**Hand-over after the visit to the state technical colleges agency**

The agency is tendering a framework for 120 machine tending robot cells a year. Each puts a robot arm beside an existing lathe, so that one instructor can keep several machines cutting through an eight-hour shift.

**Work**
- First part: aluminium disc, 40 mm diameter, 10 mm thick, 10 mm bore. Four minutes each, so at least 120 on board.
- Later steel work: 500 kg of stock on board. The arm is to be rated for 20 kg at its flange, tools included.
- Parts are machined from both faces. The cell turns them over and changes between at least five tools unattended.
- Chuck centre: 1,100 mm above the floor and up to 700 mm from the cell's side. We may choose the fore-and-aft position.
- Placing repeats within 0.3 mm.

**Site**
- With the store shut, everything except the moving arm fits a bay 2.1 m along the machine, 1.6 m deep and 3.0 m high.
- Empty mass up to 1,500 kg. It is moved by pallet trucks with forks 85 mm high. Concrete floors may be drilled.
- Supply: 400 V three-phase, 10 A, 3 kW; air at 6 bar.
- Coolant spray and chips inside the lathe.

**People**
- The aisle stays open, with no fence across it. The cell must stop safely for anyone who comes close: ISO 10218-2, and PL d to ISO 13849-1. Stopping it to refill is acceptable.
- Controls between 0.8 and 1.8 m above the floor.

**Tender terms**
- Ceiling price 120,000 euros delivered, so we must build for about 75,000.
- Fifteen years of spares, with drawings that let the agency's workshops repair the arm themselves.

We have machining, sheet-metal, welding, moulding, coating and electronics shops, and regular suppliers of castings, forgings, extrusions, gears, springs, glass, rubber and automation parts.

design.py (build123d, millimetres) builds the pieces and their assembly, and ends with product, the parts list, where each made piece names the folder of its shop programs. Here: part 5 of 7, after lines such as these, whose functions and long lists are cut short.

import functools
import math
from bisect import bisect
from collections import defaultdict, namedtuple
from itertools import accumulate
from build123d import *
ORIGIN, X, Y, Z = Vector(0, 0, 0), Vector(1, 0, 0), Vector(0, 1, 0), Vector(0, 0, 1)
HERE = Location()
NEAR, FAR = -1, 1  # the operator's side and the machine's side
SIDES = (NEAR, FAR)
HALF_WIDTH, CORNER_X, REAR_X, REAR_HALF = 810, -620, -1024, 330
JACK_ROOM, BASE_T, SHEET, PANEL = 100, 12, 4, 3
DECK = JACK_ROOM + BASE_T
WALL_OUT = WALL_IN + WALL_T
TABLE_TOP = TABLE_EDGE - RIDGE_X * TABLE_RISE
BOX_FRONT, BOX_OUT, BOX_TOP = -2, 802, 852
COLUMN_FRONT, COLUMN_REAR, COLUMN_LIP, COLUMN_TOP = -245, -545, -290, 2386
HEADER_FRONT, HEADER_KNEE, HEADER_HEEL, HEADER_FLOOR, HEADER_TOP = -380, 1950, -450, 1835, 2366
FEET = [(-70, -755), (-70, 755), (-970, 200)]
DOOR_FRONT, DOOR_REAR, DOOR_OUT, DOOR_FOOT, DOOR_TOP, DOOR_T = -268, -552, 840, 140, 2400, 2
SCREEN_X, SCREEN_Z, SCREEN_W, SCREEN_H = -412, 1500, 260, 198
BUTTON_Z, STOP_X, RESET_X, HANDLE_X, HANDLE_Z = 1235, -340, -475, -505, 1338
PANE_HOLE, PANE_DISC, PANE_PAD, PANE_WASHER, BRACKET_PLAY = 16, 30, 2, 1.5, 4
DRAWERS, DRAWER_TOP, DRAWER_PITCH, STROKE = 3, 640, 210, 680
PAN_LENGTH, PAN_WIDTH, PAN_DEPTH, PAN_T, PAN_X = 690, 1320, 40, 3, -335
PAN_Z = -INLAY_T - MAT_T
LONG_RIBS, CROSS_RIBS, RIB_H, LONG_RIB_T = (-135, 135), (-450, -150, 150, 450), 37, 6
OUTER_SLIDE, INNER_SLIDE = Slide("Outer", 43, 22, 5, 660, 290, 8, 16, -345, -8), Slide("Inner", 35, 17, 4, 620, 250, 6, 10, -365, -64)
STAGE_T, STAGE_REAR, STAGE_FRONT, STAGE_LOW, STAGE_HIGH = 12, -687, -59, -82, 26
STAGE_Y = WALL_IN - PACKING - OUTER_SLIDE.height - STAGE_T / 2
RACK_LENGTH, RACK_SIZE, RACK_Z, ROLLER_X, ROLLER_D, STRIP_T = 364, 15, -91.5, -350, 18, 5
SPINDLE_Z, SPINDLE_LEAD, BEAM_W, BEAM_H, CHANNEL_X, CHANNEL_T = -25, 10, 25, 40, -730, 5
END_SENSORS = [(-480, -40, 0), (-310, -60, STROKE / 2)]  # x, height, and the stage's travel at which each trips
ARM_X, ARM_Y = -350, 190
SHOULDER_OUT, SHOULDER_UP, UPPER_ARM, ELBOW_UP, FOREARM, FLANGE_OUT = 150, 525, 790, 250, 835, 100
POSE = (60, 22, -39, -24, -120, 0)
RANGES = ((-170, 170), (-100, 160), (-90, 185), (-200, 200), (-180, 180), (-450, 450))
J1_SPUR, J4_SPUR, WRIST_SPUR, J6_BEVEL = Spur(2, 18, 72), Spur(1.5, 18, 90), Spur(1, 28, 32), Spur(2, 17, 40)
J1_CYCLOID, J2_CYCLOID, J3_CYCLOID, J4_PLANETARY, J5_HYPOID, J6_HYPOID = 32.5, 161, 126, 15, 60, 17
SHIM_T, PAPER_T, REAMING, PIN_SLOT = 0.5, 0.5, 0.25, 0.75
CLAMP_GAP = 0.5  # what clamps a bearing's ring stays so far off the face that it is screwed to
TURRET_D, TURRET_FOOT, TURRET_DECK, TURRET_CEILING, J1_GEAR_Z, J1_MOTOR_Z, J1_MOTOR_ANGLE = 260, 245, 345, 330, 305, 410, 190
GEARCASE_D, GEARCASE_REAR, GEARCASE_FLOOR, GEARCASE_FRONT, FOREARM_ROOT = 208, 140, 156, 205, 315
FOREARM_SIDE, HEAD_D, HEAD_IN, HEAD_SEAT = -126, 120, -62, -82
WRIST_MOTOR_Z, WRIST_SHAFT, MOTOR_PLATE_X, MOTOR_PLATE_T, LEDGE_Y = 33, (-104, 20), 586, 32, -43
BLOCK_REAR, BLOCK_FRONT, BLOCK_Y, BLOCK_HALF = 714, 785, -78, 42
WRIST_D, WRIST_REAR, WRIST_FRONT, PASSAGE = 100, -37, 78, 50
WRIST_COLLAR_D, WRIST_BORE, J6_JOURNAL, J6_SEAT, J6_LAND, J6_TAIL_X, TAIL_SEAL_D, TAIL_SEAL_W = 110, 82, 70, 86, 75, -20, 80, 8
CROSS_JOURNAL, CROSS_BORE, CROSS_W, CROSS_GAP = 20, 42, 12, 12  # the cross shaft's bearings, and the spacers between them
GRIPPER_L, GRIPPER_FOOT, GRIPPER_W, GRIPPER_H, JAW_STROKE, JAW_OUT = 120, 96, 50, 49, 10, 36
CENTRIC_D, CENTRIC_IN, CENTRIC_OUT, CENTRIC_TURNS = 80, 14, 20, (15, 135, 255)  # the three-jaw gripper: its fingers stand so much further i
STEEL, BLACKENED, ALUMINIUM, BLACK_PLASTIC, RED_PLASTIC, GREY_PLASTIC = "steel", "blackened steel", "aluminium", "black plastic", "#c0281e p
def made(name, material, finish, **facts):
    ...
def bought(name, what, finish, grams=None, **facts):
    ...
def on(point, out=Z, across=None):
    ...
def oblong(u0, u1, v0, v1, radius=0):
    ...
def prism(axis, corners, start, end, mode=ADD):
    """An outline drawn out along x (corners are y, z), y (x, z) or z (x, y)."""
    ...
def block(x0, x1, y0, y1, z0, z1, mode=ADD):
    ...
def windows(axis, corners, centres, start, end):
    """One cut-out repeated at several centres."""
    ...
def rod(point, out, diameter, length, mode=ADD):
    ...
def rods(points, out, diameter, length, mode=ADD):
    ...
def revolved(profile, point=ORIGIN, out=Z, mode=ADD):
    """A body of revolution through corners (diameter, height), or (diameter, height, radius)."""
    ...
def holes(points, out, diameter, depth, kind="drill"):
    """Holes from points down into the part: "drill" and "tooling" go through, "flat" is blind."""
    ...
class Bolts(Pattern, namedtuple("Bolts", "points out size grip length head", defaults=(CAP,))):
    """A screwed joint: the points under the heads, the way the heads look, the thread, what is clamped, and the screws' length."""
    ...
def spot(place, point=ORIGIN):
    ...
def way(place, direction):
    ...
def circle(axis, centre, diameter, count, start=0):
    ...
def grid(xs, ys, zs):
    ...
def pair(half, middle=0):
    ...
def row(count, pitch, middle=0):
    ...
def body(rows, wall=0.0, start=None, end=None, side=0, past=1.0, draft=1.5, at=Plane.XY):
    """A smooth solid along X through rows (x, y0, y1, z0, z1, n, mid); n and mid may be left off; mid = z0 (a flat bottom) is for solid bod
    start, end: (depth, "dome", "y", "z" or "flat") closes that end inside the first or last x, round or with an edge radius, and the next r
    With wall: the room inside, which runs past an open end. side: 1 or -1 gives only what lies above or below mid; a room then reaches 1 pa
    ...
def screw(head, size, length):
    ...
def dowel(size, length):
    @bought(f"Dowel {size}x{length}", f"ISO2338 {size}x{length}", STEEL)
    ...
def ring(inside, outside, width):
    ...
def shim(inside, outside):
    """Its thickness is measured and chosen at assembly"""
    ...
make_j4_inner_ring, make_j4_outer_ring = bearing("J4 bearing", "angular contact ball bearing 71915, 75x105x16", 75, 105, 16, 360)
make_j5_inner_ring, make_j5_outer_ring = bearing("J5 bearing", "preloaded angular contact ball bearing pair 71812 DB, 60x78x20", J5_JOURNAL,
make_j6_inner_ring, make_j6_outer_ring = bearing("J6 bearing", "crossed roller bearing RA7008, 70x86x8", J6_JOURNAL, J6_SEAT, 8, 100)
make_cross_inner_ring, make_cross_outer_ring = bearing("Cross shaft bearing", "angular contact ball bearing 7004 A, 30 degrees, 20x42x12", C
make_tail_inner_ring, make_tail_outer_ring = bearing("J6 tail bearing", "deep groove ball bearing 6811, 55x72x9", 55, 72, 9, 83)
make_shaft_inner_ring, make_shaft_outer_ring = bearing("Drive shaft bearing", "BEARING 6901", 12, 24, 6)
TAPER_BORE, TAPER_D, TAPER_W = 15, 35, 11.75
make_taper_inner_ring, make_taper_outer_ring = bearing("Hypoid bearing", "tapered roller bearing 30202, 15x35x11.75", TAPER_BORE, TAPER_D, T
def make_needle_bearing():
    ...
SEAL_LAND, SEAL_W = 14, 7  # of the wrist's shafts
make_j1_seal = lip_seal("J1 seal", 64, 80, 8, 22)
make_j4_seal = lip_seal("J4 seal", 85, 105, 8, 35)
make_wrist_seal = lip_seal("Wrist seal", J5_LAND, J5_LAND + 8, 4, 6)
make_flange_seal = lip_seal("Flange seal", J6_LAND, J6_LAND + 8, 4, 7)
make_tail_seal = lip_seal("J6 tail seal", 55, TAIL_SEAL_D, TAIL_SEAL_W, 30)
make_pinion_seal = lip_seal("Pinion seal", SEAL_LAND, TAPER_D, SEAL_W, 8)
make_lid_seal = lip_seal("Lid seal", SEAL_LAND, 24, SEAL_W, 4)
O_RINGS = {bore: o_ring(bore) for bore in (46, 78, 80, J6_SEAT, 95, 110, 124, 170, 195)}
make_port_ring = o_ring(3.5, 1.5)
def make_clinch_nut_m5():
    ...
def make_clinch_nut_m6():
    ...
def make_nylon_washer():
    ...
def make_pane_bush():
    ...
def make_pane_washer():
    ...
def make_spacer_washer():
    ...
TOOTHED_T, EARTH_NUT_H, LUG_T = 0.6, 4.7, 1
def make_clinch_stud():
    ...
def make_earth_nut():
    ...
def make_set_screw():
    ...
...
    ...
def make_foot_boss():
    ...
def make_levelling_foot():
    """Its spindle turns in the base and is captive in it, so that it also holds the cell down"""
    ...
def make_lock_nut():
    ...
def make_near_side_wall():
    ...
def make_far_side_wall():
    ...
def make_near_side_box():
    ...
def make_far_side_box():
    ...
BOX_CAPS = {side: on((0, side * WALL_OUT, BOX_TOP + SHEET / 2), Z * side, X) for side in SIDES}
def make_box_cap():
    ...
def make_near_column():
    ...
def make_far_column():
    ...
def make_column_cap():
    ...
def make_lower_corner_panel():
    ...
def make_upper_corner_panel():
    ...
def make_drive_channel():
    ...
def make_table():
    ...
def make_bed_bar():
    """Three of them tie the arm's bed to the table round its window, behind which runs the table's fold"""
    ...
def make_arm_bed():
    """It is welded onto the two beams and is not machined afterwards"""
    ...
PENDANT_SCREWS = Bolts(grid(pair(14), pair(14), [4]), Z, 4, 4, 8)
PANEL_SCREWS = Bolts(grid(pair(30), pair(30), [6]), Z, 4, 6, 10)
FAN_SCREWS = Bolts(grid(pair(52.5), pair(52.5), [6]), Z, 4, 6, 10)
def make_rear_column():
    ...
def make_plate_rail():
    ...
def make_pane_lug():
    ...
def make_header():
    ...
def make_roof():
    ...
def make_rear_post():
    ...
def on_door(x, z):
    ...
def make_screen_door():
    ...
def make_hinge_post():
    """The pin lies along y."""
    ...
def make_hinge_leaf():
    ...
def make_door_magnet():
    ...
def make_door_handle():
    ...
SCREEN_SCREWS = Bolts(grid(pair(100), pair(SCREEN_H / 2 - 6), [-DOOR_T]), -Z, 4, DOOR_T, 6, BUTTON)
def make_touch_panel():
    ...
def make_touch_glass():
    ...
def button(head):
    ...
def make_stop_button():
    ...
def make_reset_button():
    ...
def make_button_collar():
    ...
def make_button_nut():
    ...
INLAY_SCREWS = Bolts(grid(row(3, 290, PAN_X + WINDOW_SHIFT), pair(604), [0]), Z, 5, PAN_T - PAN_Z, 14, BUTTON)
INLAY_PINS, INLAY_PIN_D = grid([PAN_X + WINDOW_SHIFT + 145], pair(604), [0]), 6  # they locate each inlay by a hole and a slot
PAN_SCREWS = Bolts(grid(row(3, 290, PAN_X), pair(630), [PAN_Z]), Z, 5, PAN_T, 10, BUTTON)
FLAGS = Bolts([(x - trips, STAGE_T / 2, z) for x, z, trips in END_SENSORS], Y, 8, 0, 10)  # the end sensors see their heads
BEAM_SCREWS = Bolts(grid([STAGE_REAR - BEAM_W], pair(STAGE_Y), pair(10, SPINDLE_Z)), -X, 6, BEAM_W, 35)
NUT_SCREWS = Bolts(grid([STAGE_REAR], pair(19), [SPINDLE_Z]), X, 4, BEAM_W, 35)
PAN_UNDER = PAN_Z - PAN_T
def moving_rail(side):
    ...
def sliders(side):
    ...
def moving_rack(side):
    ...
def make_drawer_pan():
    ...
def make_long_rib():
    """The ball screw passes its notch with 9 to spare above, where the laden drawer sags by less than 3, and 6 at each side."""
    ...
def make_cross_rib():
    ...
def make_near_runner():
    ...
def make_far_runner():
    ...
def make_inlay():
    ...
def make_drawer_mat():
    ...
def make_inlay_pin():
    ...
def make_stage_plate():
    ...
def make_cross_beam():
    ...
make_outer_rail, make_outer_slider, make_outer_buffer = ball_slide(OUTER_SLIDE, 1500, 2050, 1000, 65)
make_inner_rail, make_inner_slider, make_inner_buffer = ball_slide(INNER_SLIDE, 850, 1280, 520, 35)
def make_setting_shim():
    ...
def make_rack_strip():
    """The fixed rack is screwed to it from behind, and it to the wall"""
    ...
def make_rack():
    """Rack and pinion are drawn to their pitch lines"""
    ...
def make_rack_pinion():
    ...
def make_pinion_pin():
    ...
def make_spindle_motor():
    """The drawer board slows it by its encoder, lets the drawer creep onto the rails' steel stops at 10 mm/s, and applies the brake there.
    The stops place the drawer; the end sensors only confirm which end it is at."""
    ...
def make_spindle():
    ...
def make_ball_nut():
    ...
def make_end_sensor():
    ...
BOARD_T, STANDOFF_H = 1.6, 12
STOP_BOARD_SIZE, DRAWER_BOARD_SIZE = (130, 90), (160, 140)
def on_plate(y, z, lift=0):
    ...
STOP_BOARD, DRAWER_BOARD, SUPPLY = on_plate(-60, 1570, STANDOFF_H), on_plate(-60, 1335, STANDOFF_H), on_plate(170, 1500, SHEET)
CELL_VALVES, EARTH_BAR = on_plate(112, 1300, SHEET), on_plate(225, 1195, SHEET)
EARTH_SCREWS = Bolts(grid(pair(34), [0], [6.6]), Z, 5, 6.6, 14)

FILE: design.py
PLATE_NUTS = VALVE_SCREWS.at(CELL_VALVES), EARTH_SCREWS.at(EARTH_BAR)
SUPPLY_SCREWS, RELAY_SCREWS = [Bolts(grid([0], pair(half), [3]), Z, 4, 3, 8) for half in (72, 56)]
RELAY, RELAY_H = on_plate(-235, 1585, SHEET), 112


def board_screws(size):
    return Bolts(grid(pair(size[0] / 2 - 5), pair(size[1] / 2 - 5), [BOARD_T]), Z, 3, BOARD_T, 8)


def standoff_places():
    return [board * Pos(p.X, p.Y, -STANDOFF_H) for board, size in ((STOP_BOARD, STOP_BOARD_SIZE), (DRAWER_BOARD, DRAWER_BOARD_SIZE)) for p in board_screws(size).points]


@made("Electrical plate", "galvanised steel DX51D", "zinc steel")
def make_electrical_plate():
    with BuildPart() as part:
        prism("x", oblong(-280, 280, PLATE_RAILS[0] - 20, PLATE_RAILS[1] + 20, 6), PLATE_X - SHEET, PLATE_X)
        PLATE_SCREWS.clear()
        holes([p.position for p in standoff_places()], X, 4.2, SHEET)
        SUPPLY_SCREWS.at(SUPPLY).tap(through=SHEET)
        RELAY_SCREWS.at(RELAY).tap(through=SHEET)
        for bolts in PLATE_NUTS:
            bolts.pierce()
    return part.part


@bought("Standoff", f"STANDOFF M3x{STANDOFF_H}", "zinc steel")
def make_standoff():
    return ring(3, 4.2, STANDOFF_H)


def bare_board(size):
    with BuildPart() as part:
        block(*pair(size[0] / 2), *pair(size[1] / 2), 0, BOARD_T)
        holes(board_screws(size).points, Z, 3.2, BOARD_T)
    return part.part


@made("Stop board", "FR4", "green plastic")
def make_stop_board():
    return bare_board(STOP_BOARD_SIZE)


@made("Drawer board", "FR4", "green plastic")
def make_drawer_board():
    return bare_board(DRAWER_BOARD_SIZE)


@bought("Power supply", "three-phase power supply 400 V to 24 V 240 W", ALUMINIUM, 1000)
def make_power_supply():
    with BuildPart() as part:
        block(-20, 20, -80, 80, 0, 3)
        prism("z", oblong(-32, 32, -62, 62, 3), 0, 115)
        SUPPLY_SCREWS.clear()
    return part.part


@bought("Safety relay", "two-channel safety relay 24 V 2 W, category 4 PL e, for OSSD inputs, with monitored manual reset and three force-guided contact paths 6 A", "#e3be14 plastic", 260)
def make_safety_relay():
    with BuildPart() as part:
        prism("z", oblong(-8, 8, -62, 62, 3), 0, 3)
        prism("z", oblong(-22.5, 22.5, -49, 49, 2), 0, RELAY_H)
        RELAY_SCREWS.clear()
    return part.part


@bought("Earth bar", "protective earth terminal bar, four ways 6 mm2", "brass", 70, material="brass C360")
def make_earth_bar():
    with BuildPart() as part:
        block(-41, 41, -5, 5, 0, 6)
        block(-26, 26, -5, 5, 6, 12)
        EARTH_SCREWS.clear(below=0.6)
    return part.part


@bought("Controller", "robot controller with six-axis servo amplifier, brake outputs, contactors, I/O and two-channel safety I/O PL d, 400 V 3 kVA", "#5b5e62 paint", 45000)
def make_controller():
    """An emergency stop acts in either mode. In AUTO the scanner's warning field slows the arm, and its protective field stops it on its path.
    In TEACH the protective stop gives way to the pendant's three-position enabling switch, at no more than 250 mm/s."""
    with BuildPart() as part:
        block(-150, 150, -265, 265, 0, 6)
        prism("z", oblong(-161, 161, -235, 235, 6), 0, 400)
        windows("x", oblong(-28, 28, -3, 3), [(y, z) for y in row(5, 80) for z in row(5, 16, 340)], -161, -158)
        CONTROLLER_SCREWS.clear()
    return part.part


def panel_unit():
    prism("z", oblong(-37, 37, -37, 37, 5), 0, 6)
    PANEL_SCREWS.clear()


@bought("Mains inlet", "IEC 60309 panel inlet 400 V 32 A, 3P+PE", RED_PLASTIC, 200)
def make_mains_inlet():
    with BuildPart() as part:
        panel_unit()
        revolved([(0, -30), (50, -30), (50, 3), (64, 3), (64, 60), (58, 60), (58, 14), (0, 14)])
        rods(circle("z", (0, 0, 14), 30, 4), Z, 6, 36)
    return part.part


@bought("Isolator", "main switch with three-pole circuit breaker 400 V 10 A", RED_PLASTIC, 300)
def make_isolator():
    with BuildPart() as part:
        panel_unit()
        rod((0, 0, -60), Z, 60, 72)
        prism("z", oblong(-7, 7, -28, 28, 5), 12, 34)
    return part.part


@bought("Fan", "filter fan 120 mm with finger guard, 24 V 4 W", BLACK_PLASTIC, 280)
def make_fan():
    with BuildPart() as part:
        prism("z", oblong(-62, 62, -62, 62, 6), 0, 6)
        revolved(oblong(108, 114, -30, 0))
        rod((0, 0, -28), Z, 42, 28)
        windows("z", oblong(-36, 36, -3, 3), [(0, y) for y in row(8, 10)], 0, 6)
        FAN_SCREWS.clear()
    return part.part


@bought("Air unit", "filter regulator G1/4 with shut-off valve, gauge and pressure switch, 6 to 8 bar", GREY_PLASTIC, 450)
def make_air_unit():
    with BuildPart() as part:
        panel_unit()
        block(-22, 22, -22, 22, 6, 54)
        revolved([(0, -100), (36, -100, 12), (36, 0), (30, 0), (30, 62, 4), (0, 62)], (0, 0, 32), Y)
        rod((0, 0, 54), Z, 40, 14)
        rod(ORIGIN, -Z, 16, 20)
    return part.part


@bought("Dump valve", "two-channel safety exhaust valve G1/4 with soft start and a switch on each spool, PL e, two solenoids 24 V 2 W, 8 bar", GREY_PLASTIC, 900)
def make_dump_valve():
    """It vents both valve terminals at every emergency or protective stop. Their check valves keep what is gripped or clamped, and the changer stays locked by its spring."""
    with BuildPart() as part:
        panel_unit()
        prism("z", oblong(-24, 24, -36, 36, 3), 6, 62)
        for x in pair(12):  # solenoids
            prism("y", oblong(*pair(11, x), 24, 56, 2), 36, 66)
        revolved([(0, 0), (24, 0), (24, 44, 4), (0, 44)], (0, -36, 36), -Y)  # silencer
        rod(ORIGIN, -Z, 44, 20)
    return part.part


@bought("Mode switch", "key switch 22 mm, AUTO and TEACH, two changeover contacts 24 V 3 A", BLACK_PLASTIC, 60)
def make_mode_switch():
    return button([(30, 0), (30, 10), (18, 12), (18, 20), (0, 20)])


@bought("Pendant socket", "M23 flange socket, 19 poles, with bridging cap, for the controller's teach pendant", "nickel", 110)
def make_pendant_socket():
    """The pendant, with its enabling switch and stop button, is plugged in for teaching only and is not drawn"""
    with BuildPart() as part:
        prism("z", oblong(-19, 19, -19, 19, 4), 0, PENDANT_SCREWS.grip)
        revolved([(0, -16), (22, -16), (22, 12), (27, 12), (27, 34, 2), (0, 34)])
        PENDANT_SCREWS.clear()
    return part.part


# Where each copy stands, what it moves with, what joins it, and when it goes in

PLACES, BODIES = defaultdict(list), defaultdict(list, frame=[])
JOINS, JOINTS, COUPLES, DRIVES, STOPS, HARNESSES, MARKED = [], [], [], [], [], [], {}


def link_frames():
    turret = ARM_FOOT * Rot(0, 0, POSE[0])
    upper_arm = turret * SHOULDER * Rot(0, POSE[1], 0)
    elbow = upper_arm * Pos(0, 0, UPPER_ARM) * Rot(0, -POSE[2], 0)
    forearm = elbow * Pos(0, 0, ELBOW_UP) * Rot(POSE[3], 0, 0)
    wrist = forearm * Pos(FOREARM, 0, 0) * Rot(0, -POSE[4], 0)
    return turret, upper_arm, elbow, forearm, wrist, wrist * Rot(POSE[5], 0, 0)


LINK_1, LINK_2, LINK_3, LINK_4, LINK_5, LINK_6 = link_frames()
TOOL = LINK_6 * on(X * FLANGE_OUT, X, Y)

class Bench:
    """A list of assembly steps. Places and directions are given in the frame of the body that is being worked on."""

    def __init__(self, name, body="frame", frame=HERE):
        self.name, self.steps = name, []
        self.work_on(body, frame)

    def work_on(self, body, frame=HERE):
        self.body, self.frame = body, frame

    def copy(self, maker, place=HERE, body=None):
        PLACES[maker.piece].append(self.frame * place)
        name = f"{maker.piece}-{len(PLACES[maker.piece])}"
        BODIES[body or self.body].append(name)
        return name

    def put(self, names, coming=None, travel=0, path=None):
        step = {"put": list(names)}
        if path:
            step["path"] = [way(self.frame, move) for move in path]
        elif coming:
            step.update({"from": way(self.frame, coming), "travel": travel})
        self.steps.append(step)

    def fit(self, maker, place=HERE, coming=None, travel=0, body=None, path=None, nuts=(), wall=SHEET, **joins):
        """nuts: the screwed joints whose clinch nuts are pressed into its wall beforehand."""
        name = self.copy(maker, place, body)
        if nuts:
            aside = Bench(f"{name} with nuts", self.body, self.frame)
            aside.put([name])
            for bolts in nuts:
                for point in bolts.points:
                    behind = on(point - bolts.out * (bolts.grip + wall), -bolts.out)
                    aside.fit({5: make_clinch_nut_m5, 6: make_clinch_nut_m6}[bolts.size], behind, -bolts.out, 6, press=name)
            self.take(aside, coming, travel)
        else:
            self.put([name], coming, travel, path)
        for kind, others in joins.items():
            JOINS.extend([name, other, kind] for other in ([others] if isinstance(others, str) else others))
        return name

    def screw(self, bolts, body=None, singly=False, path=None):
        """The screws of arm, tools and drawers go in with thread locker, which is not listed as a join"""
        names = [self.copy(screw(bolts.head, bolts.size, bolts.length), on(p, bolts.out), body) for p in bolts.points]
        for some in [[name] for name in names] if singly else [names]:
            self.put(some, bolts.out, bolts.length + 8, path)
        return names

    def pin(self, dowels, holder, body=None):
        names = [self.copy(dowel(dowels.size, dowels.length), on(Vector(p) - dowels.out * dowels.sunk, dowels.out), body) for p in dowels.points]
        self.put(names, dowels.out, dowels.sunk + 5)
        JOINS.extend([name, holder, "press"] for name in names)

    def lay(self, maker, bolts, below):
        """A washer for each screw, with its underside that far below the head."""
        self.put([self.copy(maker, on(Vector(p) - bolts.out * below, bolts.out)) for p in bolts.points], bolts.out, 12)

    def bolt(self, maker, place, bolts, travel, body=None, **more):
        """A piece and its screws, which are given in the piece's own frame."""
        name = self.fit(maker, place, way(place, bolts.out), travel, body, **more)
        self.screw(bolts.at(place), body)
        return name

    def stay(self, maker, bolts, travel, tie, *nuts):
        """A bracket that carries the harness on a plastic saddle, clear of its edges."""
        aside = Bench(maker.piece.lower(), self.body, self.frame)
        aside.fit(maker, nuts=[TIE_SCREW.at(tie), *nuts], wall=3)
        MARKED[aside.name] = aside.bolt(make_tie_mount, tie, TIE_SCREW, 20)
        self.take(aside, bolts.out, travel)
        self.screw(bolts)

    def glaze(self, maker, place, fixings):
        """A pane, held between nylon washers and bushes."""
        self.lay(make_nylon_washer, fixings, PANE_GRIP)
        self.fit(maker, place, fixings.out, 30)
        self.lay(make_pane_bush, fixings, PANE_WASHER + PANE_PAD)
        self.lay(make_pane_washer, fixings, PANE_WASHER)
        self.screw(fixings)

    def take(self, other, coming=None, travel=0, path=None):
        self.steps.append({"group": other.name, "steps": other.steps})
        self.put([f"@{other.name}"], coming, travel, path)

    def motor(self, axis, size, place, travel, *riders, bolts=None, key=None, set_screw=None):
        """A servomotor, with what is keyed and screwed to its shaft beforehand: (maker, place on the motor); key is the way its key points."""
        aside, rotor_body = Bench(f"{axis} motor", self.body, self.frame * place), f"{axis} rotor"
        turn = place.inverse() * on(place.position, way(place, Z), key) if key else HERE
        stator, rotor, brake, encoder = [aside.copy(maker, turn, rotor_body) if k == 1 else aside.copy(maker) for k, maker in enumerate(MOTORS[size])]
        aside.put([stator, rotor, brake, encoder])
        keyed = [aside.fit(maker, at, Z, size.shaft_length + 25, rotor_body) for maker, at in riders]
        if bolts:
            aside.fit(screw(bolts.head, bolts.size, bolts.length), Pos(bolts.points[0]), Z, 90, rotor_body)
        if set_screw:
            aside.fit(make_set_screw, riders[0][1] * set_screw, way(riders[0][1] * set_screw, Z), 10, rotor_body)
        self.take(aside, way(place, -Z), travel)
        self.screw(motor_bolts(size).at(place))
        hinge(rotor_body, self.body, rotor_body, self.frame * place, Z)
        MARKED[axis] = dict(stator=stator, rotor=rotor, brake=brake, encoder=encoder, size=size, place=self.frame * place)
        return keyed[0] if keyed else rotor

    def seal(self, maker, place):
        self.fit(maker, place * maker.sunk, way(place, Z), 40)

    def grease_ports(self, room, inlet=make_grease_nipple):
        for maker, port in zip((inlet, make_grease_plug), GREASE_PORTS[room]):
            self.fit(maker, port, way(port, Z), 15)

    def earth_stud(self, name, place, sheet, wall=SHEET):
        """A stud that is pressed through the sheet; the lug lies between its two nuts."""
        out, lug = way(place, Z), TOOTHED_T + EARTH_NUT_H
        MARKED[name] = self.fit(make_clinch_stud, place * Pos(0, 0, -wall), -out, 20, press=sheet), place * Pos(0, 0, lug)
        for maker, z in ((make_toothed_washer, 0), (make_earth_nut, TOOTHED_T), (make_earth_nut, lug + LUG_T)):
            self.fit(maker, place * Pos(0, 0, z), out, 17)

    def bearing(self, rings, place, coming, travel, shaft, housing):
        """Both rings at once; shaft and housing are the bodies that carry them."""
        inner, outer = self.copy(rings[0], place, shaft), self.copy(rings[1], place, housing)
        self.put([inner, outer], coming, travel)
        return inner, outer


def hinge(name, fixed, moving, frame, axis, **more):
    JOINTS.append({"name": name, "type": "hinge", "on": fixed, "moves": moving, "at": frame.position, "axis": way(frame, axis), **more})


def slide(name, fixed, moving, frame, axis, travel):
    JOINTS.append({"name": name, "type": "slide", "on": fixed, "moves": moving, "at": frame.position, "axis": way(frame, axis), "range": travel})


def couple(follows, drive, ratio, between, unit=False):
    COUPLES.append({"follows": follows, "drive": drive, "ratio": ratio, "between": between, **({"unit": True} if unit else {})})


def meshed(centre, out, mate, count, gap):
    """A gear's place, with a tooth or a gap pointing at its mate's axis."""
    toward = Vector(mate) - Vector(centre)
    return on(centre, out, toward - out * toward.dot(out)) * Rot(0, 0, 180 / count if gap else 0)


def build_frame(shop):
    base = shop.fit(make_base_plate, Pos(0, 0, JACK_ROOM))
    shop.fit(make_sill, Pos(-52, 0, DECK + 20), Z, 50, weld=base)
    for x, y in FEET:
        shop.fit(make_foot_boss, Pos(x, y, DECK), Z, 50, weld=base)
    walls = [shop.fit(maker, HERE, Z, 50, weld=base) for maker in (make_near_side_wall, make_far_side_wall)]
    channel = shop.fit(make_drive_channel, HERE, Z, 50, weld=base)
    corners = []
    for side in SIDES:
        along = Vector(CORNER_X - REAR_X, side * (HALF_WIDTH - REAR_HALF)).normalized()
        corners.append(on(Vector(CORNER_X + REAR_X, side * (HALF_WIDTH + REAR_HALF)) / 2 + along.cross(Z) * side * (PANEL / 2 + 0.5), Z, along))
    lower = [shop.fit(make_lower_corner_panel, Pos(0, 0, DECK) * at, Z, 50, weld=base) for at in corners]
    top = Bench("table")
    table = top.fit(make_table)
    bars = [top.fit(make_bed_bar, ARM_FOOT * Rot(0, 0, turn), way(ARM_FOOT, -Z), 60, weld=table) for turn in (-90, 0, 90)]
    bed = top.fit(make_arm_bed, ARM_FOOT, way(ARM_FOOT, -Z), 60, weld=bars)
    beams = [top.fit(make_table_beam, ARM_FOOT * Pos(x, -ARM_Y, BED_TOP - BED_T - 30), -Z, 60, weld=bed) for x in pair(110)]
    shop.take(top, Z, 200)
    JOINS.extend([[table, other, "weld"] for other in (*walls, channel, *lower)] + [[beam, wall, "weld"] for beam in beams for wall in walls])
    columns = []
    for side, wall, make_column, make_box in zip(SIDES, walls, (make_near_column, make_far_column), (make_near_side_box, make_far_side_box)):
        columns.append(shop.fit(make_column, HERE, Y * side, 150, nuts=COLUMN_NUTS[side], weld=[base, wall]))
        box = shop.fit(make_box, HERE, X, 260, nuts=BOX_NUTS[side], weld=[base, wall, columns[-1]])
        shop.fit(make_box_cap, BOX_CAPS[side], Z, 100, nuts=[MID_BRACKET_SCREWS] * (side == NEAR), weld=box)
        shop.fit(make_column_cap, Pos((COLUMN_FRONT + COLUMN_REAR) / 2, side * (WALL_OUT + HALF_WIDTH) / 2, COLUMN_TOP), Z, 30, weld=columns[-1])
    pillar = shop.fit(make_rear_column, HERE, Z, 50, weld=table)
    shop.earth_stud("frame stud", FRAME_STUD, pillar)
    shop.earth_stud("column stud", COLUMN_STUD, columns[0])
    for z in PLATE_RAILS:
        shop.fit(make_plate_rail, Pos(PLATE_X, 0, z), -X, 350, weld=pillar)
    header = shop.fit(make_header, HERE, Z, 600, nuts=[CONTROLLER_SCREWS.at(CONTROLLER)], weld=[pillar, *columns])
    for place in map(corner_window, SIDES):
        for at in [place * turn * Pos(p.X, 0, 0) for turn in (HERE, TURNED_ROUND) for p in CORNER_SCREWS.points[::2]]:
            shop.fit(make_pane_lug, at, way(at, Z), 40, weld=header if way(at, Y).Z > 0 else table)
    upper = [shop.fit(make_upper_corner_panel, Pos(0, 0, HEADER_FLOOR + SHEET) * at, Z, 600, weld=header) for at in corners]
    roof = shop.fit(make_roof, Pos(0, 0, HEADER_TOP), Z, 60, nuts=[*map(FORK_SCREWS.at, FORK_PLACES)], weld=[header, *upper, *columns])
    for side in SIDES:
        shop.fit(make_rear_post, Pos(REAR_X, side * COVER_SCREWS.points[-1].Y, 0), -X, 30, weld=[base, pillar, roof])
    for x, y in FEET:
        foot = Bench(f"foot {FEET.index((x, y)) + 1}")
        foot.fit(make_levelling_foot, Pos(x, y, FLOOR_PLATE_T))
        foot.fit(make_lock_nut, Pos(x, y, JACK_ROOM - 18), Z, 80)
        shop.take(foot, -Z, 75)
    for side, column_ in zip(SIDES, columns):
        for place in column_ways(side):
            shop.fit(make_large_grommet, place, Y * side, 20, snap=column_)
    for place, panel in ((on((COLUMN_FRONT - SHEET, *SCANNER_WAY), -X), columns[0]), (on((BOX_FRONT, *SCANNER_WAY), X), "Near side box-1")):
        shop.fit(make_small_grommet, place, way(place, Z), 20, snap=panel)
    for z, deck in ((TABLE_TOP, table), (HEADER_FLOOR + SHEET, header)):
        shop.fit(make_edge_guard, Pos(0, 0, z), path=[Z * 20, X * -200], glue=deck)


def build_drawer(shop, number, level, out):
    stage, drawer, spindle_body = f"stage {number}", f"drawer {number}", f"spindle {number}"
    stage_frame, drawer_frame, travel = Pos(out / 2, 0, level), Pos(out, 0, level), [-out / 2, (STROKE - out) / 2]
    carriage, tray = Bench(stage, stage, stage_frame), Bench(drawer, drawer, drawer_frame)
    carriage.fit(make_cross_beam)
    pan = tray.fit(make_drawer_pan)
    for y in CROSS_RIBS:
        tray.fit(make_cross_rib, Pos(PAN_X, y, PAN_UNDER), -Z, 50, weld=pan)
    for x in LONG_RIBS:
        tray.fit(make_long_rib, Pos(PAN_X + x, 0, PAN_UNDER) * Rot(0, 0, 90), -Z, 50, weld=pan)
    pins = [tray.copy(make_inlay_pin, Pos(p + Z * PAN_UNDER)) for p in INLAY_PINS]
    tray.put(pins, -Z, 15)
    JOINS.extend([pin, pan, "press"] for pin in pins)
    for maker in (make_near_runner, make_far_runner):
        tray.fit(maker, HERE, -Z, 60)
    tray.screw(PAN_SCREWS)
    MARKED[drawer] = tray.fit(make_drawer_mat, HERE, Z, 20, glue=pan)
    tray.lay(make_spacer_washer, INLAY_SCREWS, -PAN_Z)
    tray.bolt(make_inlay, HERE, INLAY_SCREWS, 20)
    plates = [carriage.fit(make_stage_plate, Pos(0, side * STAGE_Y, 0), X, 30) for side in SIDES]
    carriage.screw(BEAM_SCREWS)
    slide(stage, "frame", stage, stage_frame * Pos(OUTER_SLIDE.x - STROKE / 4, 0, SPINDLE_Z), X, travel)
    slide(drawer, stage, drawer, stage_frame * Pos(INNER_SLIDE.x + STROKE / 4, 0, INNER_SLIDE.z), X, travel)
    last = []
    for side, plate in zip(SIDES, plates):
        label = f"{'near' if side == NEAR else 'far'} {{}} {number}".format
        rail, strip = Bench(label("rail"), frame=fixed_rail(side, level)), Bench(label("rack"), frame=fixed_rack(side, level))
        rail.fit(make_outer_rail)
        shut = rail.bolt(make_outer_buffer, TURNED_ROUND, BUFFER_SCREWS[OUTER_SLIDE], 20)
        rack = strip.fit(make_rack)
        strip.bolt(make_rack_strip, HERE, FIXED_RACK_SCREWS, 10)
        for bench, bolts in zip((rail, strip), wall_screws(side, level)):
            shop.lay(make_setting_shim, bolts, bolts.grip)
            shop.take(bench, Y * -side, 30)
            shop.screw(bolts)
        tray.bolt(make_inner_rail, moving_rail(side), RAIL_SCREWS[INNER_SLIDE], 30)
        drawer_rack = tray.fit(make_rack, moving_rack(side), Y * side, 30)
        tray.screw(MOVING_RACK_SCREWS.at(moving_rack(side)))
        drawer_shut = tray.bolt(make_inner_buffer, moving_rail(side), BUFFER_SCREWS[INNER_SLIDE], 90)
        carried = []
        for maker, (size, place) in zip((make_outer_slider, make_inner_slider), sliders(side).items()):
            carriage.pin(SLIDER_PINS[size].at(place), plate)
            carried.append(carriage.fit(maker, place, way(place, -Z), 30))
            carriage.screw(SLIDER_SCREWS[size].at(place))
        roller, pin_place = label("pinion"), Pos(ROLLER_X, side * STAGE_Y, STAGE_LOW)
        pinion = carriage.fit(make_rack_pinion, pin_place, -Z, 20, roller)
        carriage.fit(make_pinion_pin, pin_place, -Z, 35)
        hinge(roller, stage, roller, stage_frame * pin_place, Z * side)
        couple(roller, stage, 360 / (math.pi * ROLLER_D), [pinion, rack], unit=True)
        last.append((side, carried, shut, drawer_shut))
    couple(drawer, roller, math.pi * ROLLER_D / 360, [drawer_rack, pinion], unit=True)
    carriage.screw(FLAGS.at(Pos(0, STAGE_Y, 0)))
    for x, z, _ in END_SENSORS:
        MARKED.setdefault(f"sensors {number}", []).append(shop.fit(make_end_sensor, on_wall(FAR, x, level + z), Y, 130))
    shop.take(carriage, X, 760)
    place = spindle_place(level)
    case, spindle, nut = shop.copy(make_spindle_motor, place), shop.copy(make_spindle, place, spindle_body), shop.copy(make_ball_nut, stage_frame, stage)
    shop.put([case, spindle, nut], -X, 720)
    MARKED[spindle_body] = case
    shop.screw(SPINDLE_SCREWS.at(place))
    shop.screw(NUT_SCREWS.at(stage_frame), stage)
    hinge(spindle_body, "frame", spindle_body, place, Z)
    couple(spindle_body, stage, -360 / SPINDLE_LEAD, [spindle, nut], unit=True)
    DRIVES.append({"joint": stage, "by": [case, spindle], "rated": 600, "peak": 850, "speed": 65, "brake": True})
    opens = [shop.bolt(make_outer_buffer, fixed_rail(side, level), BUFFER_SCREWS[OUTER_SLIDE], 90) for side in SIDES]
    shop.take(tray, X, 760)
    for (side, carried, shut, drawer_shut), opened in zip(last, opens):
        rear, from_behind = drawer_frame * moving_rail(side) * TURNED_ROUND, [X * -20, Y * (-395 * side), X * (-500 - out)]
        drawer_open = shop.fit(make_inner_buffer, rear, body=drawer, path=from_behind)
        shop.screw(BUFFER_SCREWS[INNER_SLIDE].at(rear), drawer, path=from_behind)
    for joint, slider, ends in ((stage, carried[0], (shut, opened)), (drawer, carried[1], (drawer_shut, drawer_open))):
        STOPS.extend({"joint": joint, "at": at, "between": [slider, buffer]} for at, buffer in zip(travel, ends))


def build_gripper(bench, place, bolts, name=None, centric=False, wide=False):
    """A gripper with its fingers; its jaws move if it has a name."""
    make_body, make_jaw = (make_centric_body, make_centric_jaw) if centric else (make_gripper_body, make_gripper_jaw)
    jaw_places = [place * Rot(0, 0, turn) * Pos(-CENTRIC_IN * centric, 0, 0) for turn in (CENTRIC_TURNS if centric else (0, 180))]
    jaw_bodies = [name and f"{name} jaw {k + 1}" for k in range(len(jaw_places))]
    case, *jaws = bench.copy(make_body, place), *[bench.copy(make_jaw, at, body) for at, body in zip(jaw_places, jaw_bodies)]
    bench.put([case, *jaws], way(place, bolts.out), 60)
    bench.screw(bolts.at(place))
    for at, body, jaw in zip(jaw_places, jaw_bodies, jaws):
        if wide:  # the finger is turned round on its two screws; its tip goes on last, on the other face, as it covers them
            across = sum(p.X for p in FINGER_SCREWS.points)
            bench.fit(make_finger, at * Pos(across, 0, 0) * TURNED_ROUND, way(at, Z), 20, body)
            bench.screw(FINGER_SCREWS.at(at), body)
            bench.bolt(make_finger_tip, at * Pos(across - 8 - 2 * FINGER_IN, 0, 0), TIP_SCREWS, 10, body)
            continue
        finger = Bench(f"finger {len(PLACES['Finger']) + 1}", body or bench.body, bench.frame * at)
        finger.fit(make_finger)
        finger.bolt(make_finger_tip, HERE, TIP_SCREWS, 10)
        bench.take(finger, way(at, Z), 20)
        bench.screw(FINGER_SCREWS.at(at), body)
        if name:
            slide(body, bench.body, body, bench.frame * at * Pos(JAW_OUT, 0, 36), -X, [0, JAW_STROKE])
            DRIVES.append({"joint": body, "by": [case, jaw], "rated": 330, "peak": 440, "speed": 100})
    return case


def build_mount(bench, maker, sides, further=0):
    """A tool's block, with its pins, its O-rings and the changer's tool plate. A single mount is turned over to carry its unit on the far side."""
    turn = Rot(0, 0, 180 * (NEAR not in sides))
    mount = bench.fit(maker, turn)
    for pins in (MOUNT_PINS, *[GRIPPER_PINS.at(Pos(0, 0, further) * GRIPPERS[side]) for side in sides]):
        bench.pin(pins, mount)
    for port in sealed_ports(sides, further):
        bench.seal(make_port_ring, turn * port)
    if maker is make_single_mount:
        bench.fit(make_blow_pipe, turn * BLOW_PORT, way(turn, Y), 15)
    MARKED[bench.name] = bench.bolt(make_changer_tool_plate, HERE, TOOL_PLATE_SCREWS, 20)


def build_double_tool(bench, working=False, centric=False):
    maker, further, flank = (make_centric_mount, CENTRIC_OUT, CENTRIC_D / 2) if centric else (make_gripper_mount, 0, GRIPPER_FOOT / 2)
    build_mount(bench, maker, SIDES, further)
    grippers = [build_gripper(bench, Pos(0, 0, further) * GRIPPERS[side], GRIPPER_SCREWS, JAW_NAMES[side] if working else None, centric) for side in SIDES]
    for side, gripper in zip(SIDES, grippers):
        wire_gripper(bench, side, gripper, flank, further)
    return bench


def build_parked_tool(kind, frame):
    bench = Bench(kind, frame=frame)
    if kind == "centric gripper":
        build_double_tool(bench, centric=True)
    elif kind in ("single gripper", "wide gripper"):
        build_mount(bench, make_single_mount, [NEAR])
        wire_gripper(bench, NEAR, build_gripper(bench, GRIPPERS[NEAR], GRIPPER_SCREWS, wide=kind == "wide gripper"), GRIPPER_FOOT / 2)
    else:
        build_mount(bench, make_single_mount, [FAR])
        bench.bolt(make_deburring_spindle, GRIPPERS[FAR], GRIPPER_SCREWS, 20)
    return bench


def build_wrist():
    spindle = Bench("flange", "flange", LINK_6)
    flange = spindle.fit(make_tool_flange, J6_FLANGE)
    spindle.work_on("wrist", LINK_5)
    retainer = spindle.fit(make_j6_retainer, J6_RETAINER, -X, 140)
    spindle.fit(make_flange_seal, J6_RETAINER * Pos(0, 0, 2.5), -X, 140, press=retainer)
    inner, _ = spindle.bearing((make_j6_inner_ring, make_j6_outer_ring), on(X * WRIST_FRONT, -X), -X, 130, "flange", "wrist")
    bevel_wheel = spindle.fit(make_j6_bevel_wheel, HERE, -X, 130, "flange", press=flange)
    cross = Bench("cross shaft", "cross shaft", LINK_5)
    shaft = cross.fit(make_cross_shaft, CROSS_SHAFT)
    bevel_pinion = cross.fit(make_j6_bevel_pinion, HERE, Y, 20, press=shaft)
    cross_rings, cross_shim, along = (make_cross_inner_ring, make_cross_outer_ring), shim(CROSS_JOURNAL, 26), lambda y: on(Y * y, -Y)
    cross.fit(cross_shim, along(CROSS_SHOULDER + SHIM_T), -Y, 75)
    rings = [cross.bearing(cross_rings, along(CROSS_SHOULDER), -Y, 75, "cross shaft", "wrist")]
    cross.fit(make_inner_spacer, along(CROSS_SHOULDER - CROSS_W), -Y, 60)
    cross.fit(cross_shim, along(HEAD_SEAT + CROSS_W + SHIM_T), -Y, 50)
    cross.fit(make_outer_spacer, along(CROSS_SHOULDER - CROSS_W), -Y, 60, "wrist")
    rings.append(cross.bearing(cross_rings, along(HEAD_SEAT + CROSS_W), -Y, 50, "cross shaft", "wrist"))
    cross.fit(cross_shim, along(HEAD_SEAT), -Y, 40)
    cross.fit(make_cross_shaft_key, CROSS_SHAFT * CROSS_KEY_PLACE, X, 20, press=shaft)
    wrist = Bench("wrist", "wrist", LINK_5)
    housing = wrist.fit(make_wrist_housing)
    wrist.fit(make_seal_sleeve, on(Y * HEAD_IN, Y), -Y, 45, press=housing)
    wrist.pin(J5_WHEEL_PINS, housing)
    wrist.seal(O_RINGS[J6_SEAT], J6_RETAINER)
    wrist.take(spindle, X, 140)
    wrist.screw(RETAINER_SCREWS.at(J6_RETAINER))
    tail_inner, tail_outer = wrist.bearing((make_tail_inner_ring, make_tail_outer_ring), on(X * J6_TAIL_X, -X), -X, 25, "flange", "wrist")
    wrist.fit(make_tail_seal, on(X * (WRIST_REAR + TAIL_SEAL_W), -X), -X, 15, press=housing)
    wrist.bolt(make_hose_liner, HOSE_LINER, LINER_SCREWS, 80)
    wrist.take(cross, -Y, 70)
    wrist.grease_ports("J6", inlet=make_grease_plug)
    JOINS.extend([[inner, flange, "press"], [tail_inner, flange, "press"], [tail_outer, housing, "press"],
                  *[[ring_, seat_, "press"] for both in rings for ring_, seat_ in zip(both, (shaft, housing))]])
    hinge("cross shaft", "wrist", "cross shaft", LINK_5 * Pos(0, (HEAD_SEAT + CROSS_SHOULDER) / 2, 0), -Y)
    couple("cross shaft", "J6", -BEVEL_RATIO, [bevel_pinion, bevel_wheel], unit=True)
    return wrist, housing

def build_wrist_drive():
    """Bearing block, shafts, gear case and motors of J5 and J6; also gives each axis's hypoid pinion."""
    drive, axes = Bench("wrist drive", "forearm", LINK_4), (("J5", FAR, make_j5_hypoid_pinion), ("J6", NEAR, make_j6_hypoid_pinion))
    bearing_block, hypoids, shafts, gears, rear_rings = drive.fit(make_bearing_block), {}, {}, {}, []
    along = lambda side, x, out=X: on(SHAFT_LINES[side] + X * x, out)
    for axis, side, make_pinion in axes:
        body = f"{axis} shaft"
        rings = [drive.bearing((make_taper_inner_ring, make_taper_outer_ring), along(side, x), coming, 35, body, "forearm") for x, coming in zip(TAPER_X, (-X, X))]
        drive.fit(shim(TAPER_BORE, 21), along(side, BLOCK_FRONT), X, 10, body)
        hypoids[axis] = drive.fit(make_pinion, Pos(SHAFT_LINES[side]), X, 90, body)
        drive.fit(make_shaft_nut, along(side, TAPER_X[0], -X), -X, 30, body)
        drive.fit(make_pinion_seal, along(side, BLOCK_REAR + SEAL_W, -X), -X, 20, press=bearing_block)
        JOINS.extend([ring_, seat_, "press"] for both in rings for ring_, seat_ in zip(both, (hypoids[axis], bearing_block)))
    drive.fit(make_trough_seal, HERE, -X, 15, glue=bearing_block)
    for axis, side, _ in axes:
        shafts[axis] = drive.fit(make_drive_shaft, along(side, DRIVE_SHAFT_X), -X, 25, f"{axis} shaft", press=hypoids[axis])
    sealed = Bench("gear lid", "forearm", LINK_4)
    lid = sealed.fit(make_gear_lid)
    for side in SIDES:
        sealed.fit(make_lid_seal, along(side, LID_FRONT - SEAL_W), X, 15, press=lid)
    drive.take(sealed, -X, 45)
    drive.fit(make_lid_gasket, HERE, -X, 30)
    for axis, side, _ in axes:
        place = meshed(SHAFT_LINES[side] + X * GEAR_ROOM_X, X, WRIST_MOTORS[side].position, WRIST_SPUR.wheel, False)
        gears[axis] = drive.fit(make_wrist_gear, place, -X, 30, f"{axis} shaft", press=shafts[axis])
        inner, outer = drive.bearing((make_shaft_inner_ring, make_shaft_outer_ring), along(side, DRIVE_SHAFT_X), -X, 15, f"{axis} shaft", "forearm")
        JOINS.append([inner, shafts[axis], "press"])
        rear_rings.append(outer)
    drive.fit(make_motor_plate, HERE, -X, 30, press=rear_rings)
    drive.screw(LID_SCREWS, path=[X * 24, Y * -90])
    drive.grease_ports("wrist spurs")
    for axis, side, _ in axes:
        body, motor = f"{axis} shaft", WRIST_MOTORS[side]
        drive.seal(O_RINGS[SMALL.pilot - 4], on(motor.position + X * SMALL.pilot_h, -X))
        place = meshed(motor.position + X * (SPUR_X - PINION_HUB - MOTOR_PLATE_X), X, SHAFT_LINES[side], WRIST_SPUR.pinion, True)
        pinion = drive.motor(axis, SMALL, motor, 45, (make_wrist_pinion, motor.inverse() * place), key=way(place, X), set_screw=PINION_SET_SCREW)
        hinge(body, "forearm", body, LINK_4 * along(side, sum(TAPER_X) / 2), Z)
        couple(f"{axis} rotor", body, -WRIST_SPUR.wheel / WRIST_SPUR.pinion, [pinion, gears[axis]])
    return drive, hypoids


def build_forearm():
    bench = Bench("forearm", "forearm", LINK_4)
    casting = bench.fit(make_forearm)
    for pins in (MOTOR_PLATE_PINS, BLOCK_PINS, FOREARM_PIN):
        bench.pin(pins, casting)
    bench.grease_ports("hypoids")
    bench.fit(make_hose_wiper, HOSE_WIPER, X, 40, press=casting)
    MARKED["forearm tie"] = bench.bolt(make_tie_mount, FOREARM_TIE, TIE_SCREW, 160)
    wrist, housing = build_wrist()
    wrist.work_on("forearm", LINK_4)
    retainer = wrist.fit(make_j5_retainer, J5_RETAINER, -Y, 70)
    wrist.fit(make_wrist_seal, J5_RETAINER * Pos(0, 0, 2.5), -Y, 70, press=retainer)
    inner, _ = wrist.bearing((make_j5_inner_ring, make_j5_outer_ring), on((FOREARM, HEAD_SEAT, 0), Y), -Y, 70, "wrist", "forearm")
    JOINS.append([inner, housing, "press"])
    bench.seal(O_RINGS[78], J5_RETAINER)
    bench.take(wrist, Y, 70)
    bench.lay(make_seal_washer, J5_RETAINER_SCREWS.at(J5_RETAINER), SEAL_WASHER_T)
    bench.screw(J5_RETAINER_SCREWS.at(J5_RETAINER))
    bench.work_on("wrist", LINK_5)
    for sizes in ((60, 65), (36, 42)):
        bench.fit(shim(*sizes), on(Y * HEAD_SEAT, -Y), -Y, 50)
    wheels = {"J5": bench.bolt(make_j5_hypoid_wheel, HERE, J5_WHEEL_SCREWS, 50)}
    bench.work_on("forearm", LINK_4)
    drive, hypoids = build_wrist_drive()
    bench.take(drive, -Y, 100)
    bench.screw(MOTOR_PLATE_SCREWS)
    bench.screw(BLOCK_SCREWS)
    bench.work_on("cross shaft", LINK_5)
    wheels["J6"] = bench.fit(make_j6_hypoid_wheel, HERE, -Y, 50)
    bench.lay(make_pinion_washer, CROSS_SCREW.at(CROSS_SHAFT), PINION_WASHER_T)
    bench.screw(CROSS_SCREW.at(CROSS_SHAFT))
    for axis, driver, ratio in (("J5", "J5", J5_HYPOID), ("J6", "cross shaft", J6_HYPOID)):
        couple(f"{axis} shaft", driver, ratio, [hypoids[axis], wheels[axis]], unit=True)

    bench.work_on("forearm", LINK_4)
    spindle = bench.fit(make_j4_spindle, J4_SPINDLE, -X, 20)
    bench.screw(FOREARM_SCREWS)
    front = Bench("nose", "elbow", LINK_3 * Pos(0, 0, ELBOW_UP))
    nose = front.fit(make_j4_nose)
    front.fit(make_needle_bearing, J4_NEEDLE, -X, 20, press=nose)
    for x, coming in zip(J4_BEARING_X, (-X, X)):
        inner, outer = front.bearing((make_j4_inner_ring, make_j4_outer_ring), on(X * x, X), coming, 40, "forearm", "elbow")
        JOINS.extend([[inner, spindle, "press"], [outer, nose, "press"]])
    front.fit(make_j4_seal, on(X * (J4_BEARING_X[1] + 16), X), X, 20, press=nose)
    bench.take(front, -X, 140)
    bench.fit(shim(J4_JOURNAL, 84), on(X * J4_BEARING_X[0], -X), -X, 20)
    MARKED["J4 gear"] = bench.fit(make_j4_gear, Rot(J4_SET, 0, 0) * J4_GEAR, -X, 30)
    bench.fit(make_j4_counter_gear, Rot(-J4_SET, 0, 0) * J4_COUNTER_GEAR, -X, 20)
    bench.screw(J4_GEAR_SCREWS._replace(points=J4_GEAR_SCREWS.points[::4]))  # these two stay hand-tight until the wheel is set
    return bench


def build_arm():
    arm = Bench("arm", "turret", LINK_1)
    turret = arm.fit(make_turret)
    arm.fit(make_j1_cable_tube, J1_TUBE, -Z, 120, press=turret)
    arm.grease_ports("J1")
    for place in (J1_BUFFER, J2_BUFFER):
        arm.bolt(make_stop_buffer, place, STOP_SCREW, 20)
    arm.seal(O_RINGS[J1_SPIGOT], on((0, 0, TURRET_FOOT), -Z))
    arm.seal(O_RINGS[MEDIUM.pilot], on(J1_MOTOR.position))
    reducer = Bench("J1 reducer", "turret", LINK_1)
    case, sleeve = reducer.copy(make_j1_case), reducer.copy(make_j1_sleeve, Rot(0, 0, J1_MOTOR_ANGLE), "J1 gear")
    carrier = reducer.copy(make_j1_carrier, Rot(0, 0, -POSE[0]), "frame")
    reducer.put([case, sleeve, carrier])
    reducer.pin(J1_CARRIER_PIN.at(Rot(0, 0, -POSE[0])), carrier, "frame")
    gear = reducer.fit(make_j1_centre_gear, Rot(0, 0, J1_MOTOR_ANGLE) * J1_GEAR, Z, 20, "J1 gear")
    reducer.screw(J1_GEAR_BOLTS.at(Rot(0, 0, J1_MOTOR_ANGLE)), "J1 gear")
    arm.take(reducer, -Z, 150)
    arm.screw(J1_CASE_BOLTS)
    pinion_place = meshed(J1_MOTOR.position - Z * SHAFT_SHOULDER, -Z, ORIGIN, J1_SPUR.pinion, True)
    pinion = arm.motor("J1", MEDIUM, J1_MOTOR, 120, (make_j1_pinion, J1_MOTOR.inverse() * pinion_place), (make_pinion_washer, Pos(0, 0, MEDIUM.shaft_length + 2)),
                       bolts=end_screw(MEDIUM, 2 + PINION_WASHER_T), key=way(pinion_place, X))
    hinge("J1 gear", "turret", "J1 gear", LINK_1 * Pos(0, 0, J1_CASE_TOP), Z)
    couple("J1 gear", "J1", J1_CYCLOID, [sleeve, carrier], unit=True)
    couple("J1 rotor", "J1 gear", J1_SPUR.wheel / J1_SPUR.pinion, [pinion, gear])
    arm.stay(make_turret_stay, TURRET_STAY_SCREWS, 60, TURRET_TIE)
    arm.bolt(make_motor_guard, HERE, MOTOR_GUARD_SCREWS, 170, nuts=[GUARD_TIE_SCREW.at(GUARD_TIE)], wall=2.5)
    MARKED["guard tie"] = arm.bolt(make_tie_mount, GUARD_TIE, GUARD_TIE_SCREW, 20)
    MARKED["turret ties"] = [arm.bolt(make_tie_mount, tie, TIE_SCREW, 20) for tie in TURRET_TIES]

    arm.work_on("frame", ARM_FOOT)
    foot = Bench("arm base", "frame", ARM_FOOT)
    base = foot.fit(make_arm_base)
    foot.pin(J1_STOP_PIN, base)
    foot.fit(make_j1_seal, on(J1_TUBE.position + Z * 9, -Z), Z, 30, press=base)
    foot.seal(O_RINGS[80], on(Z * J1_CARRIER_Z))
    arm.take(foot, -Z, 40)
    arm.screw(J1_CARRIER_BOLTS)
    arm.stay(make_base_stay, BASE_STAY_SCREWS, 200, BASE_TIE)
    arm.bolt(make_socket_plate, HERE, SOCKET_PLATE_SCREWS, 40)
    arm.bolt(make_bulkhead_socket, BASE_SOCKET, ARM_BULKHEAD.screws, 40)
    arm.bolt(make_battery_box, BATTERY_BOX, BATTERY_SCREWS, 40)

    def reducer_on(bench, axis, makers, size, place, motor, motor_place):
        """A cycloidal reducer and its motor; the carrier is turned to suit the upper arm."""
        carrier_place = bench.frame.inverse() * LINK_2 * (J2_CASE if axis == "J2" else Pos(0, 0, UPPER_ARM) * J3_CASE)
        bench.grease_ports(axis)
        bench.seal(O_RINGS[size.spigot], place)
        bench.seal(O_RINGS[motor.pilot], on(motor_place.position, Y))
        case, carrier = bench.copy(makers[0], place), bench.copy(makers[1], carrier_place, "upper arm")
        bench.put([case, carrier], -Y, 80)
        bench.screw(size.case_bolts.at(place))
        bench.pin(size.pin.at(carrier_place), carrier, "upper arm")
        gear = bench.motor(axis, motor, motor_place, 120, (makers[2], Pos(0, 0, (place.position - motor_place.position).length)), bolts=end_screw(motor))
        return [gear, carrier]

    arm.work_on("turret", LINK_1)
    between = reducer_on(arm, "J2", (make_j2_case, make_j2_carrier, make_j2_input_gear), J2_REDUCER, SHOULDER * J2_CASE, LARGE, J2_MOTOR)
    couple("J2 rotor", "J2", -J2_CYCLOID, between, unit=True)
    arm.work_on("upper arm", LINK_2)
    arm.bolt(make_upper_arm, HERE, J2_REDUCER.carrier_bolts.at(J2_CASE), 40)
    MARKED["arm ties"] = [arm.bolt(make_tie_mount, tie, TIE_SCREW, 20) for tie in ARM_TIES]

    elbow = Bench("elbow", "elbow", LINK_3)
    casting = elbow.fit(make_elbow)
    elbow.fit(make_j4_seal, on((GEARCASE_FLOOR, 0, ELBOW_UP), -X), X, 80, press=casting)
    elbow.pin(NOSE_PIN.at(Pos(0, 0, ELBOW_UP)), casting)
    elbow.grease_ports("J4")
    elbow.bolt(make_stop_buffer, J3_BUFFER, STOP_SCREW, 20)
    between = reducer_on(elbow, "J3", (make_j3_case, make_j3_carrier, make_j3_input_gear), J3_REDUCER, J3_CASE, SHORT, J3_MOTOR)
    couple("J3 rotor", "J3", -J3_CYCLOID, between, unit=True)
    geared = Bench("J4 gearmotor", "elbow", LINK_3)
    pinion_place = meshed(spot(J4_GEARBOX, Z * (J4_PINION_X - GEARCASE_REAR)), X, Z * ELBOW_UP, J4_SPUR.pinion, True)
    case, sun = geared.copy(make_j4_gearbox_case, J4_GEARBOX), geared.copy(make_j4_gearbox_sun, J4_GEARBOX, "J4 rotor")
    output = geared.copy(make_j4_gearbox_output, on(J4_GEARBOX.position, X, way(pinion_place, X)), "J4 pinion")
    geared.put([case, sun, output])
    pinion = geared.fit(make_j4_pinion, pinion_place, X, 40, "J4 pinion")
    geared.fit(make_end_washer, J4_GEARBOX * Pos(0, 0, GEARBOX_END + CLAMP_GAP), X, 40, "J4 pinion")
    geared.screw(GEARBOX_END_SCREW.at(J4_GEARBOX), "J4 pinion", path=[X * 50])
    geared.motor("J4", SMALL, J4_GEARBOX * Pos(0, 0, -GEARBOX_LENGTH), 45)
    elbow.take(geared, -X, 80)  # anaerobic flange sealant on the gearbox's face, round its pilot and each screw hole, shuts the gear room
    elbow.screw(GEARBOX_BOLTS.at(J4_GEARBOX))
    MARKED["elbow ties"] = [elbow.bolt(make_tie_mount, tie, TIE_SCREW, 20) for tie in ELBOW_TIES]
    elbow.fit(make_nose_gasket, Pos(0, 0, ELBOW_UP), X, 20)
    elbow.take(build_forearm(), X, 70)
    elbow.screw(NOSE_SCREWS.at(Pos(0, 0, ELBOW_UP)), singly=True)
    elbow.work_on("forearm", LINK_4)
    elbow.screw(J4_GEAR_SCREWS._replace(points=[p for k, p in enumerate(J4_GEAR_SCREWS.points) if k % 4]), path=[X * -80])
    elbow.work_on("elbow", LINK_3)
    elbow.fit(make_j4_cable_tube, J4_TUBE, -X, 40, press=casting)
    elbow.stay(make_valve_bracket, VALVE_BRACKET_SCREWS, 40, VALVE_TIE, VALVE_SCREWS.at(VALVES))
    elbow.bolt(make_valve_terminal, VALVES, VALVE_SCREWS, 60)
    hinge("J4 pinion", "elbow", "J4 pinion", LINK_3 * J4_GEARBOX, Z)
    couple("J4 pinion", "J4", -J4_SPUR.wheel / J4_SPUR.pinion, [pinion, MARKED["J4 gear"]])
    couple("J4 rotor", "J4 pinion", J4_PLANETARY, [sun, output], unit=True)

    arm.take(elbow, Y, 60)
    arm.screw(J3_REDUCER.carrier_bolts.at(Pos(0, 0, UPPER_ARM) * J3_CASE))
    arm.bolt(make_arm_cap, HERE, ARM_CAP_SCREWS, 20)
    arm.work_on("flange", TOOL)
    arm.pin(TOOL_PIN, "Tool flange-1")
    arm.fit(make_changer_adapter, Pos(0, 0, -4), Z, 30)
    arm.screw(TOOL_SCREWS)
    MARKED["arm wired"] = arm.steps[-1]["put"][0]
    arm.put([arm.copy(make_union_rotor), arm.copy(make_union_stator, Rot(0, 0, -POSE[5]), "wrist")], Z, 110)
    arm.bolt(make_changer_master, HERE, MASTER_SCREWS, 20)
    arm.work_on("upper arm", LINK_2)
    arm.bolt(make_cable_cover, HERE, CABLE_COVER_SCREWS, 50)
    arm.bolt(make_conduit_cover, HERE, CONDUIT_COVER_SCREWS, 50)
    arm.work_on("forearm", LINK_4)
    arm.fit(make_forearm_gasket, HERE, -Y, 20)
    cover = arm.bolt(make_forearm_cover, HERE, SIDE_COVER_SCREWS, 20, nuts=[HATCH_SCREWS], wall=3)
    for place in COVER_PLUGS:
        arm.fit(make_cover_plug, place, -Y, 10, snap=cover)
    arm.fit(make_hatch_gasket, HERE, -Y, 10)
    arm.bolt(make_forearm_hatch, HERE, HATCH_SCREWS, 10)
    return arm


def arm_axes():
    links = ("frame", "turret", "upper arm", "elbow", "forearm", "wrist", "flange")
    bearings = (LINK_1 * Pos(0, 0, 232), LINK_2 * J2_CASE, LINK_3 * J3_CASE, LINK_4 * on(X * 250, X), LINK_5 * on(Y * -72, -Y), LINK_6 * on(X * 74, X))
    for k, (frame, limits, angle) in enumerate(zip(bearings, RANGES, POSE)):
        hinge(f"J{k + 1}", links[k], links[k + 1], frame, -Z if k == 1 else Z, range=[limit - angle for limit in limits])


def build_door(shop):
    name, screen = "screen door", on_door(SCREEN_X, SCREEN_Z)
    bench = Bench(name, name)
    panel = bench.fit(make_screen_door)
    bench.fit(make_door_handle, on_door(HANDLE_X, HANDLE_Z), -Y, 30, snap=panel)
    computer, glass = bench.copy(make_touch_panel, screen), bench.copy(make_touch_glass, screen)
    bench.put([computer, glass], -Y, 50)
    JOINS.append([glass, computer, "glue"])
    bench.screw(SCREEN_SCREWS.at(screen))
    for x, make_button in ((STOP_X, make_stop_button), (RESET_X, make_reset_button)):
        for piece, coming in ((make_button_collar, -Y), (make_button, -Y), (make_button_nut, Y)):
            bench.fit(piece, on_door(x, BUTTON_Z), coming, 60)
    pads = [on((x, DOOR_T - DOOR_OUT, z), Y, Z) for x, z in ((-330, 1740), (-400, 1335))]
    MARKED["door pads"] = [(bench.fit(make_tie_pad, place, Y, 10, glue=panel), place) for place in pads]
    for place in HINGES:
        post = shop.copy(make_hinge_post, place)
        shop.put([post, shop.copy(make_hinge_leaf, place, name)], -Y, 30)
        shop.screw(HINGE_POST_SCREWS.at(place))
    for z in pair(300, HANDLE_Z):
        magnet = shop.fit(make_door_magnet, on((DOOR_REAR - 13, -HALF_WIDTH, z), -Y), -Y, 20, glue="Near column-1")
    bench.earth_stud("door stud", DOOR_STUD, panel, DOOR_T)
    shop.take(bench, -Y, 80)
    for place in HINGES:
        shop.screw(HINGE_LEAF_SCREWS.at(place), name)
    hinge(name, "frame", name, HINGES[1], Y, range=[0, 90])
    STOPS.extend([{"joint": name, "at": 0, "between": [panel, magnet]}, {"joint": name, "at": 90, "between": [panel, post]}])
